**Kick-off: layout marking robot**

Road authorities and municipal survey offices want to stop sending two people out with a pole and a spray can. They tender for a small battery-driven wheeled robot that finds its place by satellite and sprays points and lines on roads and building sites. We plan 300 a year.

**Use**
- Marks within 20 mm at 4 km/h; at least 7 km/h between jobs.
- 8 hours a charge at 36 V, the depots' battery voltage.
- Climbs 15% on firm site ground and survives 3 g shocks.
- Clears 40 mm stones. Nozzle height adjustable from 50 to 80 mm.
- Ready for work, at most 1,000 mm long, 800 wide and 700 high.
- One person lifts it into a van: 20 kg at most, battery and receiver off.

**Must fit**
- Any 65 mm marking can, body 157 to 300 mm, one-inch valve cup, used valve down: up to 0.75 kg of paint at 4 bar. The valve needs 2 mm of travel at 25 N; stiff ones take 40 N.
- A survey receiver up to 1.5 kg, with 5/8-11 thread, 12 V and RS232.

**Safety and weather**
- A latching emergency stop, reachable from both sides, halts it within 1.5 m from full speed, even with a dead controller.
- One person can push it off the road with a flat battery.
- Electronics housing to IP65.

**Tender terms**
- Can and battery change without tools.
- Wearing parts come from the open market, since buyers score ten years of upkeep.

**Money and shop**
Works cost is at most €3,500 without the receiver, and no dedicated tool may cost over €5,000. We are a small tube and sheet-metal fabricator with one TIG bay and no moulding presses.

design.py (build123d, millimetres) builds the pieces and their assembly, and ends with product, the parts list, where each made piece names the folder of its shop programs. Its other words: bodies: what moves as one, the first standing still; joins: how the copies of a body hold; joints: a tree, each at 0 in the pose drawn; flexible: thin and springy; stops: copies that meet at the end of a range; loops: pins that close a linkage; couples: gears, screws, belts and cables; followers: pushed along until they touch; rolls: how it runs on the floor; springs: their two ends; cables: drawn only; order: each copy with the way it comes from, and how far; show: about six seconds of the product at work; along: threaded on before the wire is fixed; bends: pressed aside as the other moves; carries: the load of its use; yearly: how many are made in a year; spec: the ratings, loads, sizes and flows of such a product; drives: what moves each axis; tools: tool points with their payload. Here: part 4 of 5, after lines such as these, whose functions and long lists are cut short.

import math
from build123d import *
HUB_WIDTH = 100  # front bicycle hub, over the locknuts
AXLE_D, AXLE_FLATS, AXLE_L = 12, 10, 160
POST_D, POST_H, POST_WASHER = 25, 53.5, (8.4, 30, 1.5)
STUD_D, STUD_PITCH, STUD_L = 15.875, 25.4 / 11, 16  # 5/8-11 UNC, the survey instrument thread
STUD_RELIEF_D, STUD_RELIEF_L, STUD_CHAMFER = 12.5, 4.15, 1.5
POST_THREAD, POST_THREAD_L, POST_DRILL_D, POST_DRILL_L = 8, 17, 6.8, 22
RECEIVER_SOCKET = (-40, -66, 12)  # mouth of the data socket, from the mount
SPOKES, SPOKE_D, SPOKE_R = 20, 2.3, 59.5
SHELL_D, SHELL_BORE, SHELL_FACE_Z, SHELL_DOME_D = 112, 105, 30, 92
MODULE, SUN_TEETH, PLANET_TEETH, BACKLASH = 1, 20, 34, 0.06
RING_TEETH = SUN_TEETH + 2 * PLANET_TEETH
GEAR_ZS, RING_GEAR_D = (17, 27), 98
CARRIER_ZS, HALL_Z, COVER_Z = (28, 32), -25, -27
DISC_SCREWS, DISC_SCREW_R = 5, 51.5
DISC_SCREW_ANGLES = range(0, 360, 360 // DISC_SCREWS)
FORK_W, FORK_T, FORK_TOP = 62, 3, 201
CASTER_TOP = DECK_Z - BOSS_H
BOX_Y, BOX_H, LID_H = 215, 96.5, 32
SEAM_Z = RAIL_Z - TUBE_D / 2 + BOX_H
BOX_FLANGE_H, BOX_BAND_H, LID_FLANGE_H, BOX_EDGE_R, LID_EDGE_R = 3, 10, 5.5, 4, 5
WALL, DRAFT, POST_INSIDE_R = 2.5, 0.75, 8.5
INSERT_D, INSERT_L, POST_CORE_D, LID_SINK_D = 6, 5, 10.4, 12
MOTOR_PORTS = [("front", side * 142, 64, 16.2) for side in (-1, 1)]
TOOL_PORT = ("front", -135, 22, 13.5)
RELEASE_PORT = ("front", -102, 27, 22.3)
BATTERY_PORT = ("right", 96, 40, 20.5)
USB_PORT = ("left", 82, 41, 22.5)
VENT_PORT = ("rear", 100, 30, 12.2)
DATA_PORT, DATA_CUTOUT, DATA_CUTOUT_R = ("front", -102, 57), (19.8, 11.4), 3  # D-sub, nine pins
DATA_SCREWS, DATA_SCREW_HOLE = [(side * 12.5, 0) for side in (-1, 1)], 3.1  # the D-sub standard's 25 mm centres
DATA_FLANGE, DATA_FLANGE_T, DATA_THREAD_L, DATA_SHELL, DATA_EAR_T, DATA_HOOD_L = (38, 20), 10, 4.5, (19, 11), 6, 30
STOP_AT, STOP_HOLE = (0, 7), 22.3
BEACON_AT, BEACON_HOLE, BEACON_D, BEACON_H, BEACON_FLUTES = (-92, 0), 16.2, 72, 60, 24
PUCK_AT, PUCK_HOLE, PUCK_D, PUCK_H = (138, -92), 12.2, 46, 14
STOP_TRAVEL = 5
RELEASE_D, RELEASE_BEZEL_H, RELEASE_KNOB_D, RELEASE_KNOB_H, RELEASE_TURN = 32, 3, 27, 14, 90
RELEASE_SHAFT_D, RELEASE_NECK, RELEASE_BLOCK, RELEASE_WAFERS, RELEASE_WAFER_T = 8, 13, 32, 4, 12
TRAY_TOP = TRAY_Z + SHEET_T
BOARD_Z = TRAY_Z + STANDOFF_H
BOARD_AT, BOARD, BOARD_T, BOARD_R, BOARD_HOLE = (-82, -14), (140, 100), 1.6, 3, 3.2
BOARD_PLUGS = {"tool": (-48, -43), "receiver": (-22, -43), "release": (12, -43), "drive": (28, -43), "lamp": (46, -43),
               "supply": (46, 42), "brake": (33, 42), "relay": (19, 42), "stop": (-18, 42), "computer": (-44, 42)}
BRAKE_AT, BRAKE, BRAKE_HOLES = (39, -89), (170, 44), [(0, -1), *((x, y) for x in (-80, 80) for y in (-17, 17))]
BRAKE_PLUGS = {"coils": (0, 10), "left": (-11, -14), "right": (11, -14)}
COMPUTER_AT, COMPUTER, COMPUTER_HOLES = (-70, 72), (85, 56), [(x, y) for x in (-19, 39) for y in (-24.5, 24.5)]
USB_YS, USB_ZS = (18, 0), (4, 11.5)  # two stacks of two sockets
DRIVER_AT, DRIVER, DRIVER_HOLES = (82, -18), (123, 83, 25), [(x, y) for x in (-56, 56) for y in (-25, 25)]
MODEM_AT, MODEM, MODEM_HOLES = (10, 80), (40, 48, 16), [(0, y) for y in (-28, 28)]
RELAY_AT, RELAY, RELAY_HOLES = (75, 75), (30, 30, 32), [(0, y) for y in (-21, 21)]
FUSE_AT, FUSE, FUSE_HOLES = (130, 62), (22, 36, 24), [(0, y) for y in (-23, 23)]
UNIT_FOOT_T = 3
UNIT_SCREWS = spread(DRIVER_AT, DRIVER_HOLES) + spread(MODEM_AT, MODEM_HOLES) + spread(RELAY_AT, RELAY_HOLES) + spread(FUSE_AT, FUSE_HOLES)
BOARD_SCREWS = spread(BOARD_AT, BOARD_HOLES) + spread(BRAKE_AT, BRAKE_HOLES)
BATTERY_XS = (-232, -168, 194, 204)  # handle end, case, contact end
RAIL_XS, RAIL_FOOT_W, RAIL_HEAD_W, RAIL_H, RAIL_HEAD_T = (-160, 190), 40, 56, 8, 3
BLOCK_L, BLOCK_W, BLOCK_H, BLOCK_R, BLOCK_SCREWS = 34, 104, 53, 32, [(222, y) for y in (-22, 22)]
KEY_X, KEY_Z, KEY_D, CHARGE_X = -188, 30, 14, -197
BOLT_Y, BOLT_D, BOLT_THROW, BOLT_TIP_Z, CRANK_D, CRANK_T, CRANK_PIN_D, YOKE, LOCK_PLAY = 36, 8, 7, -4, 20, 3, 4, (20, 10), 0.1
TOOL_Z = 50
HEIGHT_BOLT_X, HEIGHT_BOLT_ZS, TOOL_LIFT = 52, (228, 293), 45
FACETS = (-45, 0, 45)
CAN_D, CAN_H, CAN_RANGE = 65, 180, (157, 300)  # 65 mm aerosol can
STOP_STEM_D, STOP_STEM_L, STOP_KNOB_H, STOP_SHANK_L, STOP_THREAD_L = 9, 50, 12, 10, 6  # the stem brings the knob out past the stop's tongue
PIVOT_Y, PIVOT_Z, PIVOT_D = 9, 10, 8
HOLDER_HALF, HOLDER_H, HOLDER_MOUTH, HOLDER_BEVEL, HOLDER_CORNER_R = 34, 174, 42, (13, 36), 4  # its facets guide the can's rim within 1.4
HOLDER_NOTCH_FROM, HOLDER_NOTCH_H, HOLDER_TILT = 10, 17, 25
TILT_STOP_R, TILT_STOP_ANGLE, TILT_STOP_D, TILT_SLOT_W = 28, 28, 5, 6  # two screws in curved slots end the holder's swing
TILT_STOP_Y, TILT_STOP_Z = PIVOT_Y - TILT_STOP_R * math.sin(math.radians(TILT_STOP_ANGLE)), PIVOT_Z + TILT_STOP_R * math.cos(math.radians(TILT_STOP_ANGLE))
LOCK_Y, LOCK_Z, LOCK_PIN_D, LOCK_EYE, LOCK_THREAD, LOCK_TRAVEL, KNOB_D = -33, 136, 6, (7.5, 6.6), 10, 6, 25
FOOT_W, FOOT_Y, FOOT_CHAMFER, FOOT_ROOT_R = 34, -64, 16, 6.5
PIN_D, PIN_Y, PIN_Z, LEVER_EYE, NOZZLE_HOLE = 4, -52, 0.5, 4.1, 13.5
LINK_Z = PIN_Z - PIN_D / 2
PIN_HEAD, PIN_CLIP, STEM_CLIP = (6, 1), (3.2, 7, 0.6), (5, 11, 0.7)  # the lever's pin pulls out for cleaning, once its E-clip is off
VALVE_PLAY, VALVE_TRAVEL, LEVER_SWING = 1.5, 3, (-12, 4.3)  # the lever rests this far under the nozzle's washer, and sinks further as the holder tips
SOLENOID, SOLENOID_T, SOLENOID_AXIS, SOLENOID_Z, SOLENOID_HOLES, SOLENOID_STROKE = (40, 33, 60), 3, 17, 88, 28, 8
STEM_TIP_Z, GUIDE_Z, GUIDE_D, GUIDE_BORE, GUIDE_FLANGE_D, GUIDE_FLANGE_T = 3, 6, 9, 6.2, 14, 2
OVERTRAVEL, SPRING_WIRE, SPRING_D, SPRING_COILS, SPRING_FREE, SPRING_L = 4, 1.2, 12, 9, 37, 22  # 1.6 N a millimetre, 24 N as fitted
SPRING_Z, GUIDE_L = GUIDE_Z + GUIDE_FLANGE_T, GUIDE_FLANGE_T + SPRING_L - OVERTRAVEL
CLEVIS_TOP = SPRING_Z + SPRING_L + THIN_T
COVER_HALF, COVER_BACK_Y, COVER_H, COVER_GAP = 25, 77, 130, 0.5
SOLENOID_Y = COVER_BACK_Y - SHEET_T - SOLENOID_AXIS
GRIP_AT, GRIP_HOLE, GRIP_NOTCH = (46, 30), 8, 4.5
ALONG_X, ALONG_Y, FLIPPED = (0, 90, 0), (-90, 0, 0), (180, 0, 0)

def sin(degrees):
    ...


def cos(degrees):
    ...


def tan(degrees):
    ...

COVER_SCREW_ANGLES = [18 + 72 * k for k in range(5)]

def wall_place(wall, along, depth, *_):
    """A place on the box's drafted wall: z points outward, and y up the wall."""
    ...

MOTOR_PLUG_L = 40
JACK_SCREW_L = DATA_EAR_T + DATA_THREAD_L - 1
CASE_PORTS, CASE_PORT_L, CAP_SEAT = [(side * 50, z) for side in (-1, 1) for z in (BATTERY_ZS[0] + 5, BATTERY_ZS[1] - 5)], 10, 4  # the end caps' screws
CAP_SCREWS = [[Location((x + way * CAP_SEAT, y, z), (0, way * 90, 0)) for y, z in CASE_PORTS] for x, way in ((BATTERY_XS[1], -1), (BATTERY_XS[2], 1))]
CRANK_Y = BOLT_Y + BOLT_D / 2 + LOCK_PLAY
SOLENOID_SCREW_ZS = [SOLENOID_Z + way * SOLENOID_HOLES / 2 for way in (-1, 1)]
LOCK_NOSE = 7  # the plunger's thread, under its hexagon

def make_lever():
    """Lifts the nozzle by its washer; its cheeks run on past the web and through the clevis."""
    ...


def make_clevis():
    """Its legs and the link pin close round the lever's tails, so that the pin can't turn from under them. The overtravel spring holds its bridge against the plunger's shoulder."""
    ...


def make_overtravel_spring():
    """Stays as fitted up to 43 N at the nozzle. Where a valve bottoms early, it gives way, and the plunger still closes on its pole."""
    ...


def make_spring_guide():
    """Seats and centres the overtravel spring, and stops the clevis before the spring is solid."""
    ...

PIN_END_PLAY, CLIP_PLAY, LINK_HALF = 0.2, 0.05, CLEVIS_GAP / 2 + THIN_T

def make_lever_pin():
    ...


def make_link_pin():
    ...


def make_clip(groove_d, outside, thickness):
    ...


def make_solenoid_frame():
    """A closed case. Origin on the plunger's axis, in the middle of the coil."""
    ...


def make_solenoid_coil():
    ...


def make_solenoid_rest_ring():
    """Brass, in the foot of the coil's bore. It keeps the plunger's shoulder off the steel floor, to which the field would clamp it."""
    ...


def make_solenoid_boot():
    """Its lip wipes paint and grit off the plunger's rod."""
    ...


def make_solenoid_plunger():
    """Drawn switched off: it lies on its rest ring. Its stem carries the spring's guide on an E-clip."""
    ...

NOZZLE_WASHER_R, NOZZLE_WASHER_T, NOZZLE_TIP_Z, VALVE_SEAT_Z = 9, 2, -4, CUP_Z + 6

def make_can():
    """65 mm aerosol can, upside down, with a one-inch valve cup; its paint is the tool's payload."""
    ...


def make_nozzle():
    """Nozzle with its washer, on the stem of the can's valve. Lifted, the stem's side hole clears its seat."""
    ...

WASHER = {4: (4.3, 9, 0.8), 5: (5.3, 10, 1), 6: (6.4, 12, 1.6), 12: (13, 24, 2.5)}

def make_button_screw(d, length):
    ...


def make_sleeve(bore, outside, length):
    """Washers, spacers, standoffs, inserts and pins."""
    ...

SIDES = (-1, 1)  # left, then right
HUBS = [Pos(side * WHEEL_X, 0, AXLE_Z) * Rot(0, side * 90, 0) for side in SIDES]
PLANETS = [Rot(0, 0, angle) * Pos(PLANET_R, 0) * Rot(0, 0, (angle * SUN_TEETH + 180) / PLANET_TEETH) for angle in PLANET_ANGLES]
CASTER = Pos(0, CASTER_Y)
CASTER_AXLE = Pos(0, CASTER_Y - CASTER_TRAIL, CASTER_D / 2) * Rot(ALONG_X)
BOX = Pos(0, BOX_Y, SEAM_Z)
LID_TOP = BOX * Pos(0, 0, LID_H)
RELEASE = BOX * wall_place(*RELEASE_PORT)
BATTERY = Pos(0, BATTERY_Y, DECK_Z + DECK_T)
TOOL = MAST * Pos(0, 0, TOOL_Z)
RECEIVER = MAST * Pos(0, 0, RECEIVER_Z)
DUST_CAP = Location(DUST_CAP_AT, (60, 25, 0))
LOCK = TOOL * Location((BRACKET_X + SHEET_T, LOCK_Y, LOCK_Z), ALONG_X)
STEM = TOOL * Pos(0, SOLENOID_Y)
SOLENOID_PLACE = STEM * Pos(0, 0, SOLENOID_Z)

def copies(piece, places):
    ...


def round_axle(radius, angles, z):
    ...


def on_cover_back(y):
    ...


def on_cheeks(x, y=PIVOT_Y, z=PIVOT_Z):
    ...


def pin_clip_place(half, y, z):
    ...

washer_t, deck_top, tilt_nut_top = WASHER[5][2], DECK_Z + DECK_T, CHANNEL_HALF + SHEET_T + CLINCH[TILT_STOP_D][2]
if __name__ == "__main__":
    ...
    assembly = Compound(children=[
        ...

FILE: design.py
        *copies(make_button_screw(TILT_STOP_D, 10), on_cheeks(tilt_nut_top + washer_t, TILT_STOP_Y, TILT_STOP_Z)),  # Tilt stop screw
        TOOL * make_lever(),  # Spray lever-1
        TOOL * Location((FOOT_W / 2, PIN_Y, PIN_Z), ALONG_X) * make_lever_pin(),  # Lever pin-1
        pin_clip_place(FOOT_W / 2, PIN_Y, PIN_Z) * make_clip(*PIN_CLIP),  # Lever pin clip-1
        STEM * make_clevis(),  # Clevis-1
        STEM * Location((LINK_HALF, 0, LINK_Z), ALONG_X) * make_link_pin(),  # Link pin-1
        pin_clip_place(LINK_HALF, SOLENOID_Y, LINK_Z) * make_clip(*PIN_CLIP),  # Link pin clip-1
        STEM * Pos(0, 0, SPRING_Z) * make_overtravel_spring(),  # Overtravel spring-1
        STEM * Pos(0, 0, GUIDE_Z) * make_spring_guide(),  # Spring guide-1
        STEM * Pos(0, 0, GUIDE_Z - STEM_CLIP[2]) * Rot(0, 0, -90) * make_clip(*STEM_CLIP),  # Stem clip-1
        SOLENOID_PLACE * make_solenoid_frame(),  # Solenoid frame-1
        SOLENOID_PLACE * make_solenoid_coil(),  # Solenoid coil-1
        SOLENOID_PLACE * make_solenoid_rest_ring(),  # Solenoid rest ring-1
        SOLENOID_PLACE * make_solenoid_plunger(),  # Solenoid plunger-1
        SOLENOID_PLACE * make_solenoid_boot(),  # Solenoid boot-1
        *copies(make_sleeve(*WASHER[4]), on_cover_back(COVER_BACK_Y)),  # Solenoid washer
        *copies(make_button_screw(4, 6), on_cover_back(COVER_BACK_Y + WASHER[4][2])),  # Solenoid screw
        TOOL * make_can(),  # Spray can-1
        TOOL * make_nozzle(),  # Nozzle-1
    ])


# ================================================================ Cables
def lead(d, *corners, finish="black rubber", bodies=("frame",), tied=False):
    """A cable along straights between corners, with the widest bends that fit. The last of `bodies` take its last points; the right ends of `tied` turns hang on the can's holder."""
    points = [Vector(p) for p in corners]
    legs = [b - a for a, b in zip(points, points[1:])]
    ways = [leg.normalized() for leg in legs]
    pulls = [0, *(tan(a.get_angle(b) / 2) for a, b in zip(ways, ways[1:])), 0]
    fits = [0.98 * leg.length / (a + b) for leg, a, b in zip(legs, pulls, pulls[1:]) if a + b]
    through = [(points[0], ways[0])]
    for k, corner in enumerate(points[1:-1]):
        reach = pulls[k + 1] * min(fits[k], fits[k + 1], 15 * d)
        for point, way in ((corner - ways[k] * reach, ways[k]), (corner + ways[k + 1] * reach, ways[k + 1])):
            if (point - through[-1][0]).length > d:
                through.append((point, way))
    through = [step for step in through if (step[0] - points[-1]).length > d] + [(points[-1], ways[-1])]
    on = ["holder" if tied and 0 < point.X < CAN_D and point.Y < 0 and point.Z < TOOL_Z + HOLDER_H else bodies[0] for point, _ in through[:-len(bodies)]] + list(bodies)
    return {"d": d, "finish": finish, "through": [[body, [round(v, 2) for v in point], [round(v, 3) for v in way]] for body, (point, way) in zip(on, through)]}


def at(place, *point):
    return (place * Pos(*point)).position


def port(opening, out):
    """A point on an opening's axis, `out` from the wall's outer face."""
    return at(BOX * wall_place(*opening), 0, 0, out)


def inside(xy, z, dx=0, dy=0):
    return Vector(xy[0] + dx, BOX_Y + xy[1] + dy, z)


def plug(name, z=BOARD_Z + BOARD_T):
    return inside(BOARD_AT, z, *BOARD_PLUGS[name])


def brake_plug(name):
    return inside(BRAKE_AT, BOARD_Z + BOARD_T, *BRAKE_PLUGS[name])


def usb(stack, level, out=0):
    return inside(COMPUTER_AT, COMPUTER_TOP + USB_ZS[level], -COMPUTER[0] / 2 - out, USB_YS[stack])


def bridge(d, a, b, z, finish="black rubber"):
    """Up from one terminal, across at height z, and down to the other."""
    return lead(d, a, (a.X, a.Y, z), (b.X, b.Y, z), b, finish=finish)


def release_terminal(wafer, rise, out=0):
    """On the release switch's right side; the wafers are counted from the wall."""
    return at(RELEASE, RELEASE_BLOCK / 2 + out, rise, -RELEASE_NECK - (wafer + 0.5) * RELEASE_WAFER_T)


def brake_lead(wafer, rise, end):
    """Three phases: level from the release switch, and down to a terminal."""
    start = release_terminal(wafer, rise)
    return lead(4.5, start, (end.X - 22, start.Y, start.Z), (end.X, end.Y, start.Z), end, finish="blue PVC")


def motor_leads(side, hub, opening, name, wafer):
    """From the hub to its plug, with a drip loop; from the socket to the driver; and from the driver's phase terminals through the release switch to the brake board."""
    terminals = inside(DRIVER_AT, DRIVER_PLUG_TOP, side * 25, -DRIVER_REAR)
    outside = lead(6, at(hub, 0, 0, -36), at(hub, 0, 0, -108), (side * 112, 22, 158), (side * 88, 4, 214), port(opening, 76), port(opening, MOTOR_PLUG_L))
    turn = port(opening, -30 if side > 0 else -40)
    way = [(turn.X, turn.Y + 20, 280)] if side > 0 else [turn + (72, 0, 0), (turn.X + 92, turn.Y + 26, 280)]  # the left lead passes under the release switch
    indoors = lead(5, port(opening, -12), turn, *way, (terminals.X + side * 8, terminals.Y, 280), terminals + (side * 8, 0, 0))
    return [outside, indoors, brake_lead(wafer, 8, terminals - (side * 8, 0, 0)), brake_lead(wafer, side * 3 - 8, brake_plug(name))]


FUSE_TOP, RELAY_TOP, DRIVER_PLUG_TOP = TRAY_TOP + FUSE[2], TRAY_TOP + RELAY[2], TRAY_TOP + UNIT_FOOT_T + 16
LID_Z, COMPUTER_TOP, MODEM_TOP = SEAM_Z + LID_H, BOARD_Z + BOARD_T, TRAY_TOP + MODEM[2]
DRIVER_REAR = DRIVER[1] / 2 - 5
BLOCK_OUTLET = at(BATTERY, BATTERY_XS[3] + 19, -BLOCK_W / 2 + 4, KEY_Z - 12)
SHEATH_END = port(BATTERY_PORT, -14)
LANYARD_LOOP = [(6, -4, 2), (20, -8, -14), (16, -14, -52), (-4, -16, -72), (-20, -14, -52), (-14, -8, -14), (-6, -4, 2)]  # the plug's own lanyard

# Rails: 36 V, 25 A from the battery (its key is the main switch) through the 25 A fuse in the contact block and a 2 x 2.5 mm2 lead to the fuse block;
#   from there on 2.5 mm2 cores to the drive relay and the motor driver, and through a 7.5 A fuse and 2 x 0.75 mm2 to the control board (3.5 A at most).
#   12 V, 1 A and 5 V, 2 A from the board's two converters; 3.3 V, 0.1 A for its controller and inertial sensor.
# Hub motors: 36 V from the drive relay, one channel of the motor driver each; phases and Hall sensors share the motor lead and its plug. The driver allows 13 A a motor (20 N m),
#   10 A a channel from the battery, and only 8 A (12 N m) in the sense that lifts the caster, which would leave the ground at 15 N m.
# Stop button: one contact cuts the 12 V of all four relay coils (drive relay, spray relay, two brake relays); the other tells the controller. The computer stays on.
# Watchdog: the coils' return runs through switches that a timer holds shut only while the controller's program pulses it. 0.1 s after the last pulse all four relays drop.
# Brake: whenever their coils are dead (stop button, watchdog, key, fuse, flat battery), the brake board's relays join each motor's phases through 0.82 ohm. That gives 12 N m a wheel
# Release switch: turned to "push", it parts all six phases from the brake board, with or without power. It also opens the stop button's loop and tells the controller, so that the robot
#   can't drive unbraked. If the robot is pushed with the brake on, cut-outs between the resistors open at 120 C; they reset as they cool, and until then a thermistor bars driving.
# Precharge: the spray relay charges the driver through 47 ohm and the relay lead's third core. The controller reads that core: it closes the drive relay only on a charged driver, drops the
#   spray relay if that takes over 0.5 s (19 J in the resistor), and locks out if the voltage stays up after a stop (a welded contact); the brake relays work all the same.
# Solenoid: 36 V from the spray relay through its own 1.5 A slow fuse and the tool lead; the board chops it to a measured 3 A for 60 ms, hot or cold, and then to 0.8 A. If the chopper stays on,
#   the controller or the watchdog drops the spray relay; failing that, 5 A open the fuse within 3 s, which warms the coil by 10 C; and the coil has a thermal cut-out of its own.
# Beacon: 12 V, red and green, switched by the board.  Receiver: 12 V and RS232 through the receiver lead.  Motor driver: RS232.
# Computer: 5 V and serial; the modem and the panel socket take two of its four USB sockets.
# Plugs: the control board's ten sockets all differ in series or pin count, so that its leads can't be swapped.
CABLES = [
    lead(8.5, BLOCK_OUTLET, BLOCK_OUTLET + (14, -26, 0), port(BATTERY_PORT, 62), SHEATH_END),
    *(lead(3.5, SHEATH_END + (0, dy, 0), inside(FUSE_AT, SHEATH_END.Z, dx, SHEATH_END.Y - BOX_Y - FUSE_AT[1] + dy), inside(FUSE_AT, SHEATH_END.Z, dx, 10), inside(FUSE_AT, FUSE_TOP, dx, 10), finish=finish)
      for dx, dy, finish in ((-5, 2, "red PVC"), (5, -2, "black rubber"))),
    bridge(3.5, inside(FUSE_AT, FUSE_TOP, -6, -2), inside(RELAY_AT, RELAY_TOP, 9, 0), 282, "red PVC"),
    bridge(3.5, inside(RELAY_AT, RELAY_TOP, 0, -9), inside(DRIVER_AT, DRIVER_PLUG_TOP, 15, DRIVER_REAR), 282, "red PVC"),
    bridge(3.5, inside(FUSE_AT, FUSE_TOP, 5, -11), inside(DRIVER_AT, DRIVER_PLUG_TOP, 33, DRIVER_REAR), 276),
    bridge(4, inside(FUSE_AT, FUSE_TOP, -5, -12), plug("supply"), 290),
    bridge(3.5, plug("relay"), inside(RELAY_AT, RELAY_TOP, -9, 4), 280),
    bridge(3.5, plug("brake"), brake_plug("coils"), 266),
    lead(3, release_terminal(3, 0), release_terminal(3, 0, 16), plug("release", release_terminal(3, 0).Z), plug("release"), finish="yellow PVC"),
    bridge(3, plug("drive"), inside(DRIVER_AT, DRIVER_PLUG_TOP, -25, DRIVER_REAR), 272, "grey PVC"),
    bridge(3.5, plug("computer"), inside(COMPUTER_AT, COMPUTER_TOP + 8, 0, 24), 274, "grey PVC"),
    # The three leads to the lid lie in loops, so that it can be lifted and unplugged.
    lead(4, plug("stop"), plug("stop", 304), inside(STOP_AT, 304, -100, 90), inside(STOP_AT, 304, -55, 90), inside(STOP_AT, 304, -55, 14), inside(STOP_AT, 304, -10, 14), finish="yellow PVC"),
    lead(3.5, plug("lamp"), plug("lamp", 302), inside(BEACON_AT, 302, -60, -63), inside(BEACON_AT, 302, -60, 0), inside(BEACON_AT, 302), inside(BEACON_AT, LID_Z - 12)),
    lead(2.5, inside(MODEM_AT, MODEM_TOP, 10, -12), inside(MODEM_AT, 302, 10, -12), inside(PUCK_AT, 302, 0, 130), inside(PUCK_AT, 302, -80, 70), inside(PUCK_AT, 302, -80, 0), inside(PUCK_AT, 302),
         inside(PUCK_AT, LID_Z - 12)),
    lead(4, plug("tool"), plug("tool", 290), port(TOOL_PORT, -30), port(TOOL_PORT, -13)),
    lead(4, plug("receiver"), plug("receiver", 258), port(DATA_PORT, -26), port(DATA_PORT, -9), finish="grey PVC"),
    lead(3.5, usb(0, 1), usb(0, 1, 13), port(USB_PORT, -29), port(USB_PORT, -16)),
    lead(3.5, usb(0, 0), usb(0, 0, 20), usb(0, 0, 20) + (0, 26, 0), usb(0, 0, -70) + (0, 26, 0), inside(MODEM_AT, 272, -36, 22), inside(MODEM_AT, 272, -8, 12), inside(MODEM_AT, MODEM_TOP, -8, 12)),
    *(cable for motor in zip(SIDES, HUBS, MOTOR_PORTS, ("left", "right"), (2, 1)) for cable in motor_leads(*motor)),
    *(lead(2, at(hub, 1.2, 0, -36), at(hub, 1.2, 0, -24), at(hub, 1.2, 14, -24), at(hub, 1.2, 26, -19.5), finish="yellow PVC") for hub in HUBS),
    *(lead(1.5, at(hub, -1.5, 0, -36), at(hub, -1.5, 0, HALL_Z + 0.8), at(hub, -1.5, 20, HALL_Z + 0.8), finish="red PVC") for hub in HUBS),
    # The receiver lead drops past the tool; its slack is coiled in front of the can, and tied at the right only, so that it pays out as the holder tips. The tape that bundles the coils is left off
    lead(5, at(RECEIVER * Pos(RECEIVER_SOCKET), 0, 0, -44), (-40, -60, 440), (-37, -48, 320), (-53, -33, 110), (27, -55, 125), (32, -46, 166), (-50, -42, 158), (-122, -33, 152), (-126, -47, 112),
         (-40, -57, 131), (30, -61, 118), (32, -55, 158), (-55, -49, 146), (-170, -23, 122), (-152, -10, 208), port(DATA_PORT, 80), port(DATA_PORT, DATA_FLANGE_T + DATA_HOOD_L), tied=True),
    lead(1, at(RECEIVER * Pos(RECEIVER_SOCKET), 8, 0, 2), at(RECEIVER * Pos(RECEIVER_SOCKET), 22, 2, -26), at(DUST_CAP, 0, 0, -7) + Vector(16, 0, 14), at(DUST_CAP, 0, 0, -7), at(DUST_CAP, 0, 0, 1), finish="stainless steel"),
    lead(1, *(at(RECEIVER * Pos(RECEIVER_SOCKET), *point) for point in LANYARD_LOOP), finish="stainless steel"),
    # The tool lead is moulded into the solenoid, passes in front of the clevis, and is held by its cord grip in the cover.
    lead(4, port(TOOL_PORT, 46), port(TOOL_PORT, 74), (-160, -4, 195), (-168, -28, 114), (-60, -48, 134), (16, -46, 146), (14, -46, 112), (-70, -46, 118), (-112, 10, 96), at(TOOL, -80, *GRIP_AT),
         at(TOOL, -20, *GRIP_AT), at(TOOL, 12, *GRIP_AT), at(TOOL, 12, GRIP_AT[0], SOLENOID_Z - SOLENOID[2] / 2), bodies=("frame", *["tool"] * 6), tied=True),
]


# ================================================================ Product
def named(name, first, last=None):
    return [f"{name}-{k}" for k in range(first, (last or first) + 1)]


def each(counts, which=0):
    """The copies of the first (0) or second (1) set of these pieces."""
    return [copy for name, count in counts.items() for copy in named(name, which * count + 1, (which + 1) * count)]


def one(*names):
    return [name + "-1" for name in names]


def made(name, material, finish, **more):
    return {name: {"folder": name.lower().replace(" ", "_"), "material": material, "finish": finish, **more}}


def unit(sold_as, parts):
    """The parts of one bought unit: name: (material, finish, grams, and its threads if it has any)."""
    return {name: {"bought": sold_as, "material": p[0], "finish": p[1], "grams": p[2], **({"threads": p[3]} if p[3:] else {})} for name, p in parts.items()}


def thread(male, d, pitch, start, end):
    return {"male": male, "d": d, "pitch": pitch, "from": list(start), "to": list(end)}


def axial(male, d, pitch, z0, z1):
    return [thread(male, d, pitch, (0, 0, z0), (0, 0, z1))]


def panel_nut(d, pitch, height):
    return ("PA6", "black plastic", 2, axial(False, d, pitch, -WALL - height, -WALL))


def put(names, way=None, travel=None, **more):
    return {"put": names, **({"from": list(way), "travel": travel} if way else {}), **more}


def joint(name, kind, on, moves, place, axis, **more):
    return {"name": name, "type": kind, "on": on, "moves": moves, "at": list(place), "axis": list(axis), **more}


YELLOW, YELLOW_PLASTIC, STAINLESS, BLACK = "#f2b211 paint", "#f2b211 plastic", "stainless steel", "black plastic"
BLACK_ANODISED = "black anodised"
TUBE_ALLOY, PLATE_ALLOY, SHEET_ALLOY, STEEL = "aluminium 6061-T4", "aluminium 6061-T6", "aluminium 5052-H32", "stainless steel 304"
X, Y, Z, UP, DOWN = (1, 0, 0), (0, 1, 0), (0, 0, 1), (0, 0, 1), (0, 0, -1)
LEFT, RIGHT, TOOL_END, NOSE_END = (-1, 0, 0), (1, 0, 0), (0, -1, 0), (0, 1, 0)
WHEELS = ("left", "right")
HUB_FIXED = {"Hub axle": 1, "Hub spacer": 1, "Sun spacer": 1, "Rotor spacer": 1, "Stator": 1, "Winding": 1, "Hall board": 1, "Planet carrier": 1, "Rotor bearing inner ring": 2,
             "Planet bearing inner ring": 3, "Shell bearing inner ring": 1, "Cover bearing inner ring": 1}
HUB_ROTOR = {"Rotor": 1, "Magnets": 1, "Sun gear": 1, "Sun screw": 3, "Rotor bearing outer ring": 2}
HUB_PLANETS = {"Planet gear": 3, "Planet bearing outer ring": 3}
HUB_WHEEL = {"Hub shell": 1, "Ring gear": 1, "Shell bearing outer ring": 1, "Hub cover": 1, "Cover bearing outer ring": 1, "Hub O-ring": 1, "Hub lip seal": 1,
             "Hub cover screw": len(COVER_SCREW_ANGLES), "Spoke": SPOKES, "Rim": 1}
WHEEL_DRESS = {"Inner tube": 1, "Tyre": 1, "Wheel disc": 1, "Disc screw": DISC_SCREWS}
CASTER_WHEEL = one("Caster rim", "Caster tyre") + named("Caster bearing outer ring", 1, 2)
CASTER_FORK = one("Caster fork", "Caster axle") + named("Caster bearing inner ring", 1, 2)
BATTERY_PACK = one("Battery case", "Battery cells", "Battery protection board", "Battery contact cap", "Battery lock cap") + named("Battery cap screw", 1, 8)
SOLENOID_FIXED = one("Solenoid frame", "Solenoid coil", "Solenoid rest ring", "Solenoid boot")
RECEIVER_PARTS = one("Receiver housing", "Receiver bumper", "Receiver radome")
FACET_WAYS = [(sin(angle), cos(angle), 0) for angle in FACETS]
TOOL_AXIS = at(TOOL, 0, 0, 0)
DATA_OUT, RELEASE_OUT = (wall_place(*opening).z_axis.direction for opening in (DATA_PORT, RELEASE_PORT))
PANEL_SEAL = ("rubber EPDM", "black rubber", 0.4)
SOLENOID_PULL = 26


def wheel_steps(k):
    outward, wheel = (SIDES[k], 0, 0), WHEELS[k] + " wheel"
    return [
        {"group": wheel, "steps": [
            put(each({**HUB_FIXED, **HUB_ROTOR, **HUB_PLANETS, **HUB_WHEEL}, k)),
            put(named("Inner tube", k + 1), in_place="opened"),
            put(named("Tyre", k + 1), in_place="opened"),
            put(named("Wheel disc", k + 1), outward, 80),
            put(each({"Disc screw": DISC_SCREWS}, k), outward, 60)]},
        put(["@" + wheel], DOWN, 260),
        *(put(named(name, 2 * k + n + 1), (way * SIDES[k], 0, 0), 40) for name in ("Tab washer", "Axle nut") for n, way in enumerate((-1, 1)))]


def fitting_steps(copy, nut, opening):
    out = wall_place(*opening).z_axis.direction
    return [put([copy], out, 50), put([nut], -out, 25)]


product = {
    "name": "Survey marking robot",
    "yearly": 300,
    "pieces": {
        **made("Side tube", TUBE_ALLOY, YELLOW), **made("Inner rail", TUBE_ALLOY, YELLOW), **made("Hoop", TUBE_ALLOY, YELLOW), **made("Hoop tie", TUBE_ALLOY, YELLOW), **made("Hoop sleeve", PLATE_ALLOY, YELLOW),
        **made("Inner axle plate", PLATE_ALLOY, YELLOW), **made("Outer axle plate", PLATE_ALLOY, YELLOW), **made("Side tab", PLATE_ALLOY, YELLOW),
        **made("Box bearer", PLATE_ALLOY, YELLOW), **made("Deck", PLATE_ALLOY, YELLOW), **made("Caster boss", PLATE_ALLOY, YELLOW), **made("Caster stay", PLATE_ALLOY, YELLOW),
        **made("Wheel disc", "ASA", YELLOW_PLASTIC),
        **made("Tray", SHEET_ALLOY, "aluminium"), **made("Control board", "FR4", "green"), **made("Brake board", "FR4", "green"), **made("Battery rail", "aluminium 6063-T6", BLACK_ANODISED),
        **made("Receiver plate", PLATE_ALLOY, YELLOW),
        **made("Post", PLATE_ALLOY, BLACK_ANODISED, threads=axial(True, STUD_D, STUD_PITCH, POST_H + STUD_RELIEF_L, POST_H + STUD_L) + axial(False, POST_THREAD, 1.25, 0, POST_THREAD_L)),
        **made("Carrier", STEEL, STAINLESS), **made("Carrier hanger", STEEL, STAINLESS), **made("Hanger bush", STEEL, STAINLESS), **made("Hanger nut", STEEL, STAINLESS),
        **made("Can spring", "stainless spring steel 301", STAINLESS, flexible=True),
        **made("Tool channel", SHEET_ALLOY, YELLOW), **made("Solenoid cover", SHEET_ALLOY, YELLOW), **made("Can stop", STEEL, STAINLESS), **made("Can stop strap", STEEL, STAINLESS),
        **made("Can holder", STEEL, STAINLESS), **made("Lock lug", STEEL, STAINLESS), **made("Lock bracket", STEEL, STAINLESS), **made("Spray lever", STEEL, STAINLESS),
        **made("Clevis", STEEL, STAINLESS), **made("Overtravel spring", STEEL, STAINLESS), **made("Spring guide", "acetal (POM)", BLACK),
        **made("Ring seat", PLATE_ALLOY, "aluminium"), **made("Can stop knob", "stainless steel 303", STAINLESS, threads=axial(True, 5, 0.8, -STOP_SHANK_L, STOP_THREAD_L - STOP_SHANK_L)),
        **unit("geared hub motor wheel, 16 inch, 36 V 250 W, planetary gearbox 4.4:1 without freewheel, Hall sensors", {
            "Hub axle": ("steel", "zinc steel", 174, axial(True, AXLE_D, 1.25, HUB_WIDTH / 2, AXLE_L / 2) + axial(True, AXLE_D, 1.25, -AXLE_L / 2, -HUB_WIDTH / 2)),
            "Hub spacer": ("steel", "zinc steel", 6), "Sun spacer": ("hardened steel", "steel", 6), "Rotor spacer": ("hardened steel", "steel", 1),
            "Stator": ("electrical steel", "steel", 470), "Winding": ("copper wire", "copper", 260), "Hall board": ("FR4", "green", 8),
            "Planet carrier": ("steel", "steel", 135), "Rotor": ("steel", "zinc steel", 330), "Magnets": ("neodymium", "nickel", 125), "Sun gear": ("hardened steel", "blackened steel", 32),
            "Sun screw": ("steel", "blackened steel", 0.5), "Planet gear": ("PA6", "ivory plastic", 6), "Ring gear": ("steel", "steel", 115),
            "Hub shell": ("aluminium A380", "black paint", 370, [thread(False, 3, 0.5, p.position, p.position - (0, 0, 8)) for p in round_axle(DISC_SCREW_R, DISC_SCREW_ANGLES, SHELL_FACE_Z)]),
            "Hub cover": ("aluminium A380", "black paint", 135), "Hub cover screw": ("steel", "blackened steel", 0.9), "Hub O-ring": ("rubber NBR", "black rubber", 1), "Hub lip seal": ("rubber NBR", "black rubber", 2),
            "Rotor bearing inner ring": ("steel", "steel", 3), "Rotor bearing outer ring": ("steel", "steel", 8), "Planet bearing inner ring": ("steel", "steel", 3), "Planet bearing outer ring": ("steel", "steel", 9),
            "Shell bearing inner ring": ("steel", "steel", 6), "Shell bearing outer ring": ("steel", "steel", 16), "Cover bearing inner ring": ("steel", "steel", 11), "Cover bearing outer ring": ("steel", "steel", 28),
            "Spoke": (STEEL, STAINLESS, 4), "Rim": ("aluminium", "#2b2724 paint", 330)}),
        **unit("bicycle tyre 16 x 1.75, knobbly", {"Tyre": ("rubber NR", "black rubber", 560)}),
        **unit("inner tube 16 x 1.75 with Schrader valve", {"Inner tube": ("rubber", "black rubber", 130)}),
        **unit("anti-rotation tab washer for a 12 mm hub axle", {"Tab washer": ("steel", "zinc steel", 8)}),
        **unit("swivel castor with M12 bolt hole and pneumatic wheel 175 x 46, 75 kg", {
            "Caster swivel": ("steel", "blackened steel", 190, axial(False, 12, 1.75, CASTER_TOP - 22, CASTER_TOP)), "Caster fork": ("steel", "black paint", 520), "Caster axle": ("steel", "zinc steel", 50),
            "Caster bearing inner ring": ("steel", "steel", 3), "Caster bearing outer ring": ("steel", "steel", 9), "Caster rim": ("PA6", BLACK, 140), "Caster tyre": ("rubber NR", "black rubber", 380)}),
        **unit("polycarbonate enclosure 366 x 270 x 128, IP66, base with machined openings, painted", {"Box": ("PC", YELLOW, 690)}),
        **unit("lid of the polycarbonate enclosure 366 x 270 x 128, IP66, drilled and painted", {"Lid": ("PC", YELLOW, 415)}),
        "Lid gasket": {"bought": "foam gasket of the enclosure's lid, 3.6 x 4", "material": "foam", "finish": "black foam", "grams": 5},
        **unit("dome-nut gland M20 x 1.5 with seal and locknut, for 7 to 13 mm cable, IP68", {"Gland": ("PA6", BLACK, 10, axial(True, 20, 1.5, -9, 0)), "Gland nut": panel_nut(20, 1.5, 5)}),
        **unit("membrane vent plug M12 x 1.5 with seal and locknut, IP68", {"Vent": ("PA6", BLACK, 3, axial(True, 12, 1.5, -10, 0)), "Vent nut": panel_nut(12, 1.5, 5)}),
        **unit("keyed panel socket M16 with seal, 3 pins of 20 A and 6 signal pins, IP67", {
            "Motor socket": ("PA6", "grey plastic", 10, axial(True, 16, 1.5, -12, 0) + axial(True, 15, 1, 2.5, 12)), "Motor socket nut": panel_nut(16, 1.5, 5)}),
        **unit("keyed cable plug with screw ring, 3 pins of 20 A and 6 signal pins, IP67", {"Motor plug": ("PA6", BLACK, 10), "Motor plug ring": ("PA6", BLACK, 2, axial(False, 15, 1, 3, 12))}),
        **unit("sealed USB panel socket M22 with screw cap, IP67", {"USB socket": ("PA6", BLACK, 16, axial(True, 22, 1.5, -10, 0)), "USB socket nut": panel_nut(22, 1.5, 4)}),
        **unit("circular panel socket 13 mm, 2 pins, 13 A, IP68", {"Tool socket": ("PA6", BLACK, 6, axial(True, 13, 1, -9, 0) + axial(True, 14, 1, 2.5, 11)), "Tool socket nut": panel_nut(13, 1, 4)}),
        **unit("circular cable plug 13 mm, 2 pins, 13 A, IP68", {
            "Tool plug": ("PA6", BLACK, 7), "Tool plug ring": ("PA6", "#1c6fe0 plastic", 2, axial(False, 14, 1, 3, 11)), "Tool plug cable nut": ("PA6", "#1c6fe0 plastic", 2)}),
        **unit("D-sub panel socket, 9 pins, with seal, IP67", {
            "Data socket": ("PA6", "grey plastic", 14, [thread(False, 3, 0.5, (x, y, z), (x, y, z + DATA_THREAD_L)) for x, y in DATA_SCREWS for z in (0, DATA_FLANGE_T - DATA_THREAD_L)]),
            "Data socket seal": PANEL_SEAL}),
        **unit("D-sub cable plug, 9 pins, with sealed hood and two jack screws, IP67", {"Data plug": ("PA6", BLACK, 18), "Jack screw": (STEEL, STAINLESS, 3, axial(True, 3, 0.5, -JACK_SCREW_L, -DATA_EAR_T + 1))}),
        **unit("single-board computer 85 x 56 with four USB sockets, Wi-Fi and Bluetooth, 5 V 6 W", {"Computer": ("FR4", "green", 46)}),
        **unit("two-channel brushless motor driver 60 V, 2 x 20 A, Hall inputs, RS232", {"Motor driver": ("aluminium", BLACK_ANODISED, 330)}),
        **unit("mobile data modem with SIM holder, USB, 5 V 2 W", {"Modem": ("ABS", "grey plastic", 45)}),
        **unit("power relay 48 V 40 A, coil 12 V 1.8 W", {"Drive relay": ("PBT-GF30", BLACK, 45)}),
        **unit("fuse block with 40 A plus and minus bars and a 7.5 A 58 V blade fuse", {"Fuse holder": ("PA6", BLACK, 35)}),
        **unit("enclosure lid screw M5 with tall head", {"Lid screw": (STEEL, YELLOW, 6, axial(True, 5, 0.8, -1.5 - LID_FLANGE_H - INSERT_L, 0))}),
        **unit("mushroom emergency stop switch for a 22 mm hole, head 39, twist release, two NC blocks 6 A, with panel seal, IP66", {
            "Stop button body": ("PA6", "yellow plastic", 14, axial(True, 22, 1.5, -13, 0)), "Stop button head": ("PA6", "red plastic", 14), "Stop button nut": panel_nut(22, 1.5, 5),
            "Stop button contacts": ("PA6", "grey plastic", 28), "Stop button seal": PANEL_SEAL}),
        **unit("rotary cam switch for a 22 mm hole, two detents, 8 poles 10 A, round knob, with panel seal, IP66", {
            "Release switch body": ("PA6", "grey plastic", 8, axial(True, 22, 1.5, -RELEASE_NECK, 0)), "Release switch knob": ("PA6", "grey plastic", 8), "Release switch nut": panel_nut(22, 1.5, 5),
            "Release switch contacts": ("PA6", BLACK, 75), "Release switch seal": PANEL_SEAL}),
        **unit("LED beacon 12 V 1.5 W, red and green, clear dome, M16 stud with seal, IP66", {
            "Beacon base": ("PC", "grey plastic", 35, axial(True, 16, 1.5, -12, 0)), "Beacon lamp": ("FR4", "#7fe0a0 plastic", 12), "Beacon dome": ("PC", "clear", 22),
            "Beacon nut": panel_nut(16, 1.5, 5), "Beacon seal": PANEL_SEAL}),
        **unit("puck antenna for mobile data and Wi-Fi, M12 stud with seal, IP67", {
            "Radio antenna": ("ASA", BLACK, 45, axial(True, 12, 1, -12, 0)), "Radio antenna nut": panel_nut(12, 1, 5), "Radio antenna seal": PANEL_SEAL}),
        **unit("rack battery, lithium-ion 36 V 17.4 Ah, with protection board, thermistor, charge socket and key switch", {
            "Battery case": ("aluminium", "#25262a paint", 760, [thread(False, 3, 0.5, at(p, 0, 0, -CAP_SEAT), at(p, 0, 0, -CAP_SEAT - CASE_PORT_L)) for end in CAP_SCREWS for p in end]),
            "Battery cap screw": ("steel", "blackened steel", 0.9, axial(True, 3, 0.5, -12, 0)), "Battery cells": ("lithium-ion cells", "#3c8f5a plastic", 2860), "Battery protection board": ("FR4", "green", 70),
            "Battery contact cap": ("ABS", BLACK, 70), "Battery lock cap": ("ABS", BLACK, 205), "Battery key": ("steel", "blackened steel", 35), "Battery bolt": ("steel", "nickel", 19)}),
        **unit("contact block for a rack battery, two blades, 30 A, with 25 A 58 V blade fuse, two M5 brass inserts", {
            "Contact block": ("ABS", BLACK, 130, [thread(False, 5, 0.8, (x, y, 0), (x, y, 12)) for x, y in BLOCK_SCREWS]), "Main fuse": ("PA6", "ivory plastic", 1.5)}),
        **unit("GNSS receiver 208 x 66, 5/8-11 mount, 12 V 3 W, RS232", {
            "Receiver housing": ("PC", YELLOW_PLASTIC, 690, axial(False, STUD_D, STUD_PITCH, 0, STUD_L + 2)), "Receiver bumper": ("TPU", YELLOW_PLASTIC, 130), "Receiver radome": ("PC", "#dcdee3 plastic", 110)}),
        **unit("push-pull cable plug, 7 pins", {"Receiver plug": ("brass", BLACK, 20)}),
        **unit("index plunger M10x1, pin 6, travel 6, short body", {"Lock body": (STEEL, STAINLESS, 14, axial(True, LOCK_THREAD, 1, -LOCK_NOSE, 0)), "Lock knob": ("steel pin with a PA6 knob", BLACK, 14)}),
        **unit("sealed pull solenoid 7.2 ohm, 20 W, 65 W for 60 ms, with 110 C thermal cut-out, case 60 x 40 x 33, conical pole, stroke 8, grooved stem, wiper boot, lead with moulded cord grip, IP65", {
            "Solenoid frame": ("steel", "zinc steel", 235, [thread(False, 4, 0.7, (0, SOLENOID_AXIS, z - SOLENOID_Z), (0, SOLENOID_AXIS - SOLENOID_T, z - SOLENOID_Z)) for z in SOLENOID_SCREW_ZS]),
            "Solenoid coil": ("copper wire", "black tape", 135), "Solenoid plunger": ("nickel-plated steel", "nickel", 66), "Solenoid boot": ("rubber FKM", "black rubber", 2),
            "Solenoid rest ring": ("brass", "brass", 0.7), "Cord grip": ("TPU", "black rubber", 1)}),

        **unit("aerosol can of marking paint 65 x 180, with valve and nozzle", {"Spray can": ("tinplate", "#23262a paint", 110), "Nozzle": ("acetal (POM)", "white plastic", 2)}),
        **unit("stainless clevis pin 4 x 37 with groove", {"Lever pin": (STEEL, STAINLESS, 4)}),
        **unit("stainless clevis pin 4 x 30 with groove", {"Link pin": (STEEL, STAINLESS, 3)}),
        **unit("stainless penny washer 8.4 x 30 x 1.5", {"Post washer": (STEEL, STAINLESS, 8)}),
        **unit("stainless spacing sleeve 8 x 5.3 x 6", {"Pivot bush": (STEEL, STAINLESS, 1.3)}),
        **unit("stainless penny washer 5.3 x 15 x 1.2", {"Pivot washer": (STEEL, STAINLESS, 1.5)}),
        **unit("cable tie 150 x 3.6", {"Cable tie": ("PA6", BLACK, 0.8)}),
        **unit("dust cap on a wire lanyard, for a push-pull socket", {"Dust cap": ("brass", BLACK, 6)}),
        # Screws without a lock nut have a nylon patch; the top bolts get 5 N m, and the axle nuts thread locker and 30 N m
        **{name: {"bought": size, "finish": STAINLESS} for size, names in {
            "ISO7380 M2.5x6": ["Computer screw"], "ISO7380 M3x4": ["Holder screw"], "ISO7380 M3x6": ["Board screw", "Data socket screw"], "ISO7380 M3x8": ["Disc screw"], "ISO7380 M3x10": ["Bracket screw"],
            "ISO7380 M4x6": ["Solenoid screw", "Cover screw"], "ISO7380 M4x8": ["Unit screw", "Seat screw"], "ISO7380 M5x8": ["Tray screw"],
            "ISO7380 M5x10": ["Deck screw", "Height screw", "Tilt stop screw"], "ISO7380 M5x20": ["Pivot screw"], "ISO7380 M6x40": ["Top bolt"], "ISO4026 M5x12": ["Shut stop screw"],
            "ISO4762 M5x12": ["Box bolt"], "ISO4762 M8x20": ["Post screw"], "ISO4017 M12x55": ["Caster bolt"],
            "ISO4032 M12x1.25": ["Axle nut"], "ISO4035 M3": ["Holder nut"], "ISO4035 M5": ["Shut stop lock nut"], "ISO4035 M10x1": ["Lock nut"], "ISO10511 M3": ["Bracket nut"], "ISO7089 M4": ["Solenoid washer"],
            "ISO7089 M5": ["Height washer", "Can stop washer", "Tilt stop washer", "Box washer"], "ISO7089 M6": ["Top washer"], "ISO7089 M12": ["Caster washer"],
            "CLINCH M4": ["Tray nut", "Cover nut"], "CLINCH M5": ["Tilt stop nut", "Shut stop nut"],
            "STANDOFF M3x12": ["Board standoff"], "STANDOFF M2.5x12": ["Computer standoff"]}.items() for name in names},
        # These clinch into 304, so they are of the hardened grade that is sold for stainless sheet.
        **{name: {"bought": "CLINCH M5", "material": "hardened stainless steel", "finish": STAINLESS} for name in ("Carrier leg nut", "Can stop nut")},
        "Box insert": {"bought": "INSERT M5x5"},
        **{name: {"bought": f"DIN6799 {size[0]}", "finish": STAINLESS, "flexible": True} for name, size in {"Lever pin clip": PIN_CLIP, "Link pin clip": PIN_CLIP, "Stem clip": STEM_CLIP}.items()},
    },
    "bodies": {
        "frame": ["Side tube-1"],
        **{f"{wheel} wheel": each({**HUB_WHEEL, **WHEEL_DRESS}, k) for k, wheel in enumerate(WHEELS)},
        **{f"{wheel} rotor": each(HUB_ROTOR, k) for k, wheel in enumerate(WHEELS)},
        **{f"{wheel} planet {n + 1}": [f"{name}-{3 * k + n + 1}" for name in HUB_PLANETS] for k, wheel in enumerate(WHEELS) for n in range(3)},
        "caster fork": CASTER_FORK,
        "caster wheel": CASTER_WHEEL,
        "tool": one("Tool channel", "Solenoid cover", "Cord grip", "Lock bracket", "Lock body", "Lock nut", "Shut stop nut", "Shut stop screw", "Shut stop lock nut") + SOLENOID_FIXED
        + each({"Bracket screw": 2, "Bracket nut": 2, "Tilt stop nut": 2, "Tilt stop washer": 2, "Tilt stop screw": 2, "Cover nut": 4, "Cover screw": 4, "Solenoid washer": 2, "Solenoid screw": 2}),
        "can stop": one("Can stop", "Can spring", "Can stop strap", "Can stop knob", "Can stop washer", "Can stop nut"),
        "lock": one("Lock knob"),
        "holder": one("Can holder", "Lock lug", "Ring seat", "Lever pin", "Lever pin clip", "Spray can") + each({"Pivot bush": 2, "Pivot washer": 2, "Pivot screw": 2, "Seat screw": 2, "Holder screw": 4, "Holder nut": 4}),
        "lever": one("Spray lever"),
        "plunger": one("Solenoid plunger", "Stem clip", "Spring guide", "Overtravel spring"),
        "clevis": one("Clevis", "Link pin", "Link pin clip"),
        "nozzle": one("Nozzle"),
        "stop button": one("Stop button head"),
        "release knob": one("Release switch knob"),
        "battery": BATTERY_PACK,
        "key": one("Battery key"),
        "bolt": one("Battery bolt"),
    },
    "joins": [
        # TIG, in a jig with a dummy axle through the four plates; the weld beads aren't drawn
        ["Side tube-1", "Side tube-2", "weld"], ["Side tab-1", "Side tube-1", "weld"], ["Caster boss-1", "Deck-1", "weld"],
        *([f"{name}-{k}", f"Side tube-{k}", "weld"] for k in (1, 2) for name in ("Inner rail", "Inner axle plate", "Outer axle plate")),
        *([sleeve, f"Hoop-{k + 1}", "weld"] for k in (0, 1) for sleeve in each({"Hoop sleeve": 2}, k)),
        *([copy, f"Side tube-{k}", "weld"] for k in (1, 2) for copy in ("Hoop-1", "Hoop-2", "Box bearer-1", "Deck-1", "Caster boss-1")),
        *([copy, f"Inner rail-{k}", "weld"] for k in (1, 2) for copy in ("Box bearer-2", "Deck-1")),
        *([tie, hoop, "weld"] for tie in named("Hoop tie", 1, 2) for hoop in named("Hoop", 1, 2)),
        *([f"Caster stay-{k}", copy, "weld"] for k in (1, 2) for copy in ("Caster boss-1", "Deck-1", f"Inner rail-{k}")),
        ["Lock lug-1", "Can holder-1", "weld"], *([copy, "Carrier-1", "weld"] for copy in named("Carrier hanger", 1, 2)),
        *([copy, f"Carrier hanger-{k}", "weld"] for k, name in enumerate(("Hanger bush", "Hanger nut"), 1) for copy in named(name, 1, 2)),
        *([copy, "Tray-1", "press"] for copy in each({"Tray nut": len(UNIT_SCREWS), "Board standoff": len(BOARD_SCREWS), "Computer standoff": len(COMPUTER_HOLES)})),
        *([copy, "Carrier-1", "press"] for copy in named("Carrier leg nut", 1, 4)),
        ["Can stop nut-1", "Can stop strap-1", "press"], *([copy, "Tool channel-1", "press"] for copy in each({"Tilt stop nut": 2, "Shut stop nut": 1, "Cover nut": 4})),
        *([copy, "Box-1", "press"] for copy in named("Box insert", 1, 12)),  # knurled and melted in
        ["Lever pin clip-1", "Lever pin-1", "snap"], ["Link pin clip-1", "Link pin-1", "snap"], ["Stem clip-1", "Solenoid plunger-1", "snap"], ["Spray can-1", "Ring seat-1", "rests"],
        ["Battery protection board-1", "Battery cells-1", "glue"],  # double-sided tape
        *([copy, "Hoop-2", "tie"] for copy in named("Cable tie", 1, 2)),
        ["Main fuse-1", "Contact block-1", "press"],  # its blades are held by sprung clips
        ["Receiver plug-1", "Receiver housing-1", "press"],  # held by its push-pull latch
        *([f"Tyre-{k}", f"Rim-{k}", "press"] for k in (1, 2)),  # the air presses the beads into the rim
    ],
    "joints": [
        *(joint(f"{wheel} {part}", "hinge", "frame", f"{wheel} {part}", hub.position, X) for wheel, hub in zip(WHEELS, HUBS) for part in ("wheel", "rotor")),
        *(joint(f"{wheel} planet {n + 1}", "hinge", "frame", f"{wheel} planet {n + 1}", at(hub * planet, 0, 0, sum(GEAR_ZS) / 2), X) for wheel, hub in zip(WHEELS, HUBS) for n, planet in enumerate(PLANETS)),
        joint("caster swivel", "hinge", "frame", "caster fork", at(CASTER, 0, 0, FORK_TOP), Z),
        joint("caster wheel", "hinge", "caster fork", "caster wheel", CASTER_AXLE.position, X),
        joint("tool height", "slide", "frame", "tool", TOOL_AXIS, Z, range=[0, TOOL_LIFT], holds_by=["Height washer-1", "Tool channel-1"]),
        joint("lock", "slide", "tool", "lock", LOCK.position, X, range=[0, LOCK_TRAVEL], holds_by=one("Lock body", "Lock knob")),
        joint("holder", "hinge", "tool", "holder", at(TOOL, 0, PIVOT_Y, PIVOT_Z), X, range=[0, HOLDER_TILT], after={"lock": LOCK_TRAVEL}, holds_by=one("Lock knob", "Lock lug")),
        joint("can stop", "slide", "tool", "can stop", TOOL_AXIS, Z, range=[length - CAN_H for length in CAN_RANGE], after={"lock": LOCK_TRAVEL, "holder": HOLDER_TILT},
              holds_by=one("Can stop strap", "Tool channel")),
        joint("solenoid", "slide", "tool", "plunger", SOLENOID_PLACE.position, Z, range=[0, SOLENOID_STROKE]),
        joint("overtravel", "slide", "plunger", "clevis", at(STEM, 0, 0, CLEVIS_TOP), DOWN, range=[0, OVERTRAVEL]),
        joint("lever", "hinge", "holder", "lever", at(TOOL, 0, PIN_Y, PIN_Z), X, range=list(LEVER_SWING)),
        joint("valve", "slide", "holder", "nozzle", TOOL_AXIS, Z, range=[0, VALVE_TRAVEL]),
        joint("stop button", "slide", "frame", "stop button", at(LID_TOP, *STOP_AT), DOWN, range=[0, STOP_TRAVEL], holds_by=one("Stop button body", "Stop button head")),
        joint("brake release", "hinge", "frame", "release knob", RELEASE.position, -RELEASE_OUT, range=[0, RELEASE_TURN], holds_by=one("Release switch body", "Release switch knob")),
        joint("battery", "slide", "frame", "battery", BATTERY.position, LEFT, range=[0, BATTERY_XS[3] - RAIL_XS[0]], comes_out=True, after={"key": 90}),
        joint("key", "hinge", "battery", "key", at(BATTERY, KEY_X, CRANK_Y, KEY_Z), TOOL_END, range=[0, 90], holds_by=one("Battery lock cap", "Battery key")),
        joint("bolt", "slide", "battery", "bolt", at(BATTERY, KEY_X, BOLT_Y, 0), Z, range=[0, BOLT_THROW]),
    ],
    "loops": [{"between": ["bolt", "key"], "type": "slot", "at": list(at(BATTERY, KEY_X, BOLT_Y, KEY_Z - BOLT_THROW)), "axis": Y, "along": X}],
    "stops": [
        *({"joint": "tool height", "at": end, "between": ["Tool channel-1", "Height screw-1"]} for end in (0, TOOL_LIFT)),
        *({"joint": "can stop", "at": length - CAN_H, "between": ["Can stop knob-1", "Tool channel-1"]} for length in CAN_RANGE),
        {"joint": "solenoid", "at": 0, "between": one("Solenoid plunger", "Solenoid rest ring")},
        {"joint": "solenoid", "at": SOLENOID_STROKE, "between": one("Solenoid plunger", "Solenoid frame")},
        {"joint": "overtravel", "at": 0, "between": one("Clevis", "Solenoid plunger")},
        {"joint": "overtravel", "at": OVERTRAVEL, "between": one("Clevis", "Spring guide")},
        {"joint": "holder", "at": 0, "between": one("Can holder", "Shut stop screw")},
        {"joint": "holder", "at": HOLDER_TILT, "between": one("Can holder", "Tilt stop screw")},
        {"joint": "battery", "at": 0, "between": one("Battery contact cap", "Contact block")},
    ],
    # The valve's spring, inside the can, pushes nozzle, lever and plunger back when the solenoid lets go; their weight then opens the play under the nozzle.
    "followers": [{"joint": "lever", "between": one("Spray lever", "Link pin"), "toward": -1}, {"joint": "valve", "between": one("Nozzle", "Spray lever"), "toward": -1}],
    "springs": [{"copy": "Overtravel spring-1", "from": ["plunger", list(at(STEM, 0, 0, SPRING_Z))], "to": ["clevis", list(at(STEM, 0, 0, SPRING_Z + SPRING_L))]}],
    "bends": [one("Can spring", "Spray can")],
    "couples": [  # each of a hub's three planets meshes with sun and ring, and passes 53 N at the rated torque
        *({"follows": f"{wheel} planet {n + 1}", "drive": f"{wheel} wheel", "ratio": RING_TEETH / PLANET_TEETH, "between": [f"Planet gear-{3 * k + n + 1}", f"Ring gear-{k + 1}"]}
          for k, wheel in enumerate(WHEELS) for n in range(3)),
        *({"follows": f"{wheel} rotor", "drive": f"{wheel} planet 1", "ratio": -PLANET_TEETH / SUN_TEETH, "between": [f"Sun gear-{k + 1}", f"Planet gear-{3 * k + 1}"]} for k, wheel in enumerate(WHEELS)),
    ],
    "drives": [
        *({"joint": f"{wheel} wheel", "by": [f"Stator-{k + 1}", f"Magnets-{k + 1}"], "rated": 7, "peak": 20, "speed": 660} for k, wheel in enumerate(WHEELS)),  # 8 km/h
        # At 3 A the plunger pulls with 30 N as it starts, and harder as it rises. Through the lever, a stiff valve of 40 N asks for 23 N.
        # The lever rises 4.4 at the nozzle and lifts it by 2.9. A nozzle that stands 1.5 lower is still free, and one that stands 0.9 higher is still lifted by 2; stem and nozzle stray by about 0.5.
        {"joint": "solenoid", "by": one("Solenoid frame", "Solenoid plunger"), "rated": SOLENOID_PULL, "peak": 30, "speed": 130},
    ],
    "tools": [{"on": "Ring seat-1", "at": list(at(TOOL, 0, 0, NOZZLE_TIP_Z)), "payload_kg": 0.75}],  # a large can's paint stands on the seat
    "rolls": {"along": Y, "wheels": [["left wheel", "Tyre-1"], ["right wheel", "Tyre-2"], ["caster wheel", "Caster tyre-1"]]},
    "carries": [{"on": ["Post-1"], "newtons": 15}],
    "cables": CABLES,
    "order": [
        put(one("Side tube")),
        put(["Side tube-2"], RIGHT, 60),
        put(["Inner rail-1"], RIGHT, 60), put(["Inner rail-2"], LEFT, 60),
        put(["Hoop-1"], UP, 40), put(named("Hoop tie", 1, 2), NOSE_END, 40), put(["Hoop-2"], path=[[0, 30, 0], [0, 0, 40]]), put(named("Hoop sleeve", 1, 4), UP, 30),
        put(each({"Inner axle plate": 2, "Outer axle plate": 2, "Side tab": 1, "Box bearer": 2}), DOWN, 60),
        put(one("Deck"), UP, 40), put(one("Caster boss"), TOOL_END, 30),
        *(put(named("Caster stay", k + 1), path=[[0, -20, 0], [-side * 12, 0, 0], [0, 0, -60]]) for k, side in enumerate(SIDES)),
        *wheel_steps(0), *wheel_steps(1),
        put(one("Caster swivel") + CASTER_FORK + CASTER_WHEEL, DOWN, 80), put(one("Caster washer"), UP, 30), put(one("Caster bolt"), UP, 70),
        {"group": "carrier", "steps": [
            put(one("Carrier")), put(named("Carrier hanger", 1, 2), UP, 20), put(each({"Hanger bush": 2, "Hanger nut": 2}), DOWN, 25), put(named("Carrier leg nut", 1, 4), NOSE_END, 12)]},
        {"group": "mast", "steps": [put(one("Receiver plate")), put(one("Post washer"), UP, 20), put(one("Post"), UP, 30), put(one("Post screw"), DOWN, 40)]},
        put(["@mast"], UP, 40), put(named("Top washer", 1, 4), UP, 20), put(["@carrier"], DOWN, 60), put(named("Top bolt", 1, 4), UP, 70),
        {"group": "tray", "steps": [
            put(one("Tray")), put(named("Tray nut", 1, len(UNIT_SCREWS)), DOWN, 20), put(each({"Board standoff": len(BOARD_SCREWS), "Computer standoff": len(COMPUTER_HOLES)}), DOWN, 30),
            put(one("Control board", "Brake board", "Computer", "Motor driver", "Modem", "Drive relay", "Fuse holder"), UP, 60),
            put(each({"Board screw": len(BOARD_SCREWS), "Computer screw": len(COMPUTER_HOLES), "Unit screw": len(UNIT_SCREWS)}), UP, 50)]},
        {"group": "box", "steps": [
            put(one("Box")), put(named("Box insert", 1, 8), UP, 20), put(named("Box insert", 9, 12), DOWN, 20), put(["@tray"], UP, 110), put(named("Tray screw", 1, 4), UP, 110),
            *fitting_steps("Gland-1", "Gland nut-1", BATTERY_PORT), *fitting_steps("Vent-1", "Vent nut-1", VENT_PORT),
            *(step for k, opening in enumerate(MOTOR_PORTS) for step in fitting_steps(f"Motor socket-{k + 1}", f"Motor socket nut-{k + 1}", opening)),
            *fitting_steps("USB socket-1", "USB socket nut-1", USB_PORT),
            *fitting_steps("Tool socket-1", "Tool socket nut-1", TOOL_PORT), put(one("Data socket", "Data socket seal"), DATA_OUT, 30), put(named("Data socket screw", 1, 2), -DATA_OUT, 20),
            put(one("Release switch body", "Release switch knob", "Release switch seal"), RELEASE_OUT, 30), put(one("Release switch nut"), -RELEASE_OUT, 25), put(one("Release switch contacts"), -RELEASE_OUT, 15)]},
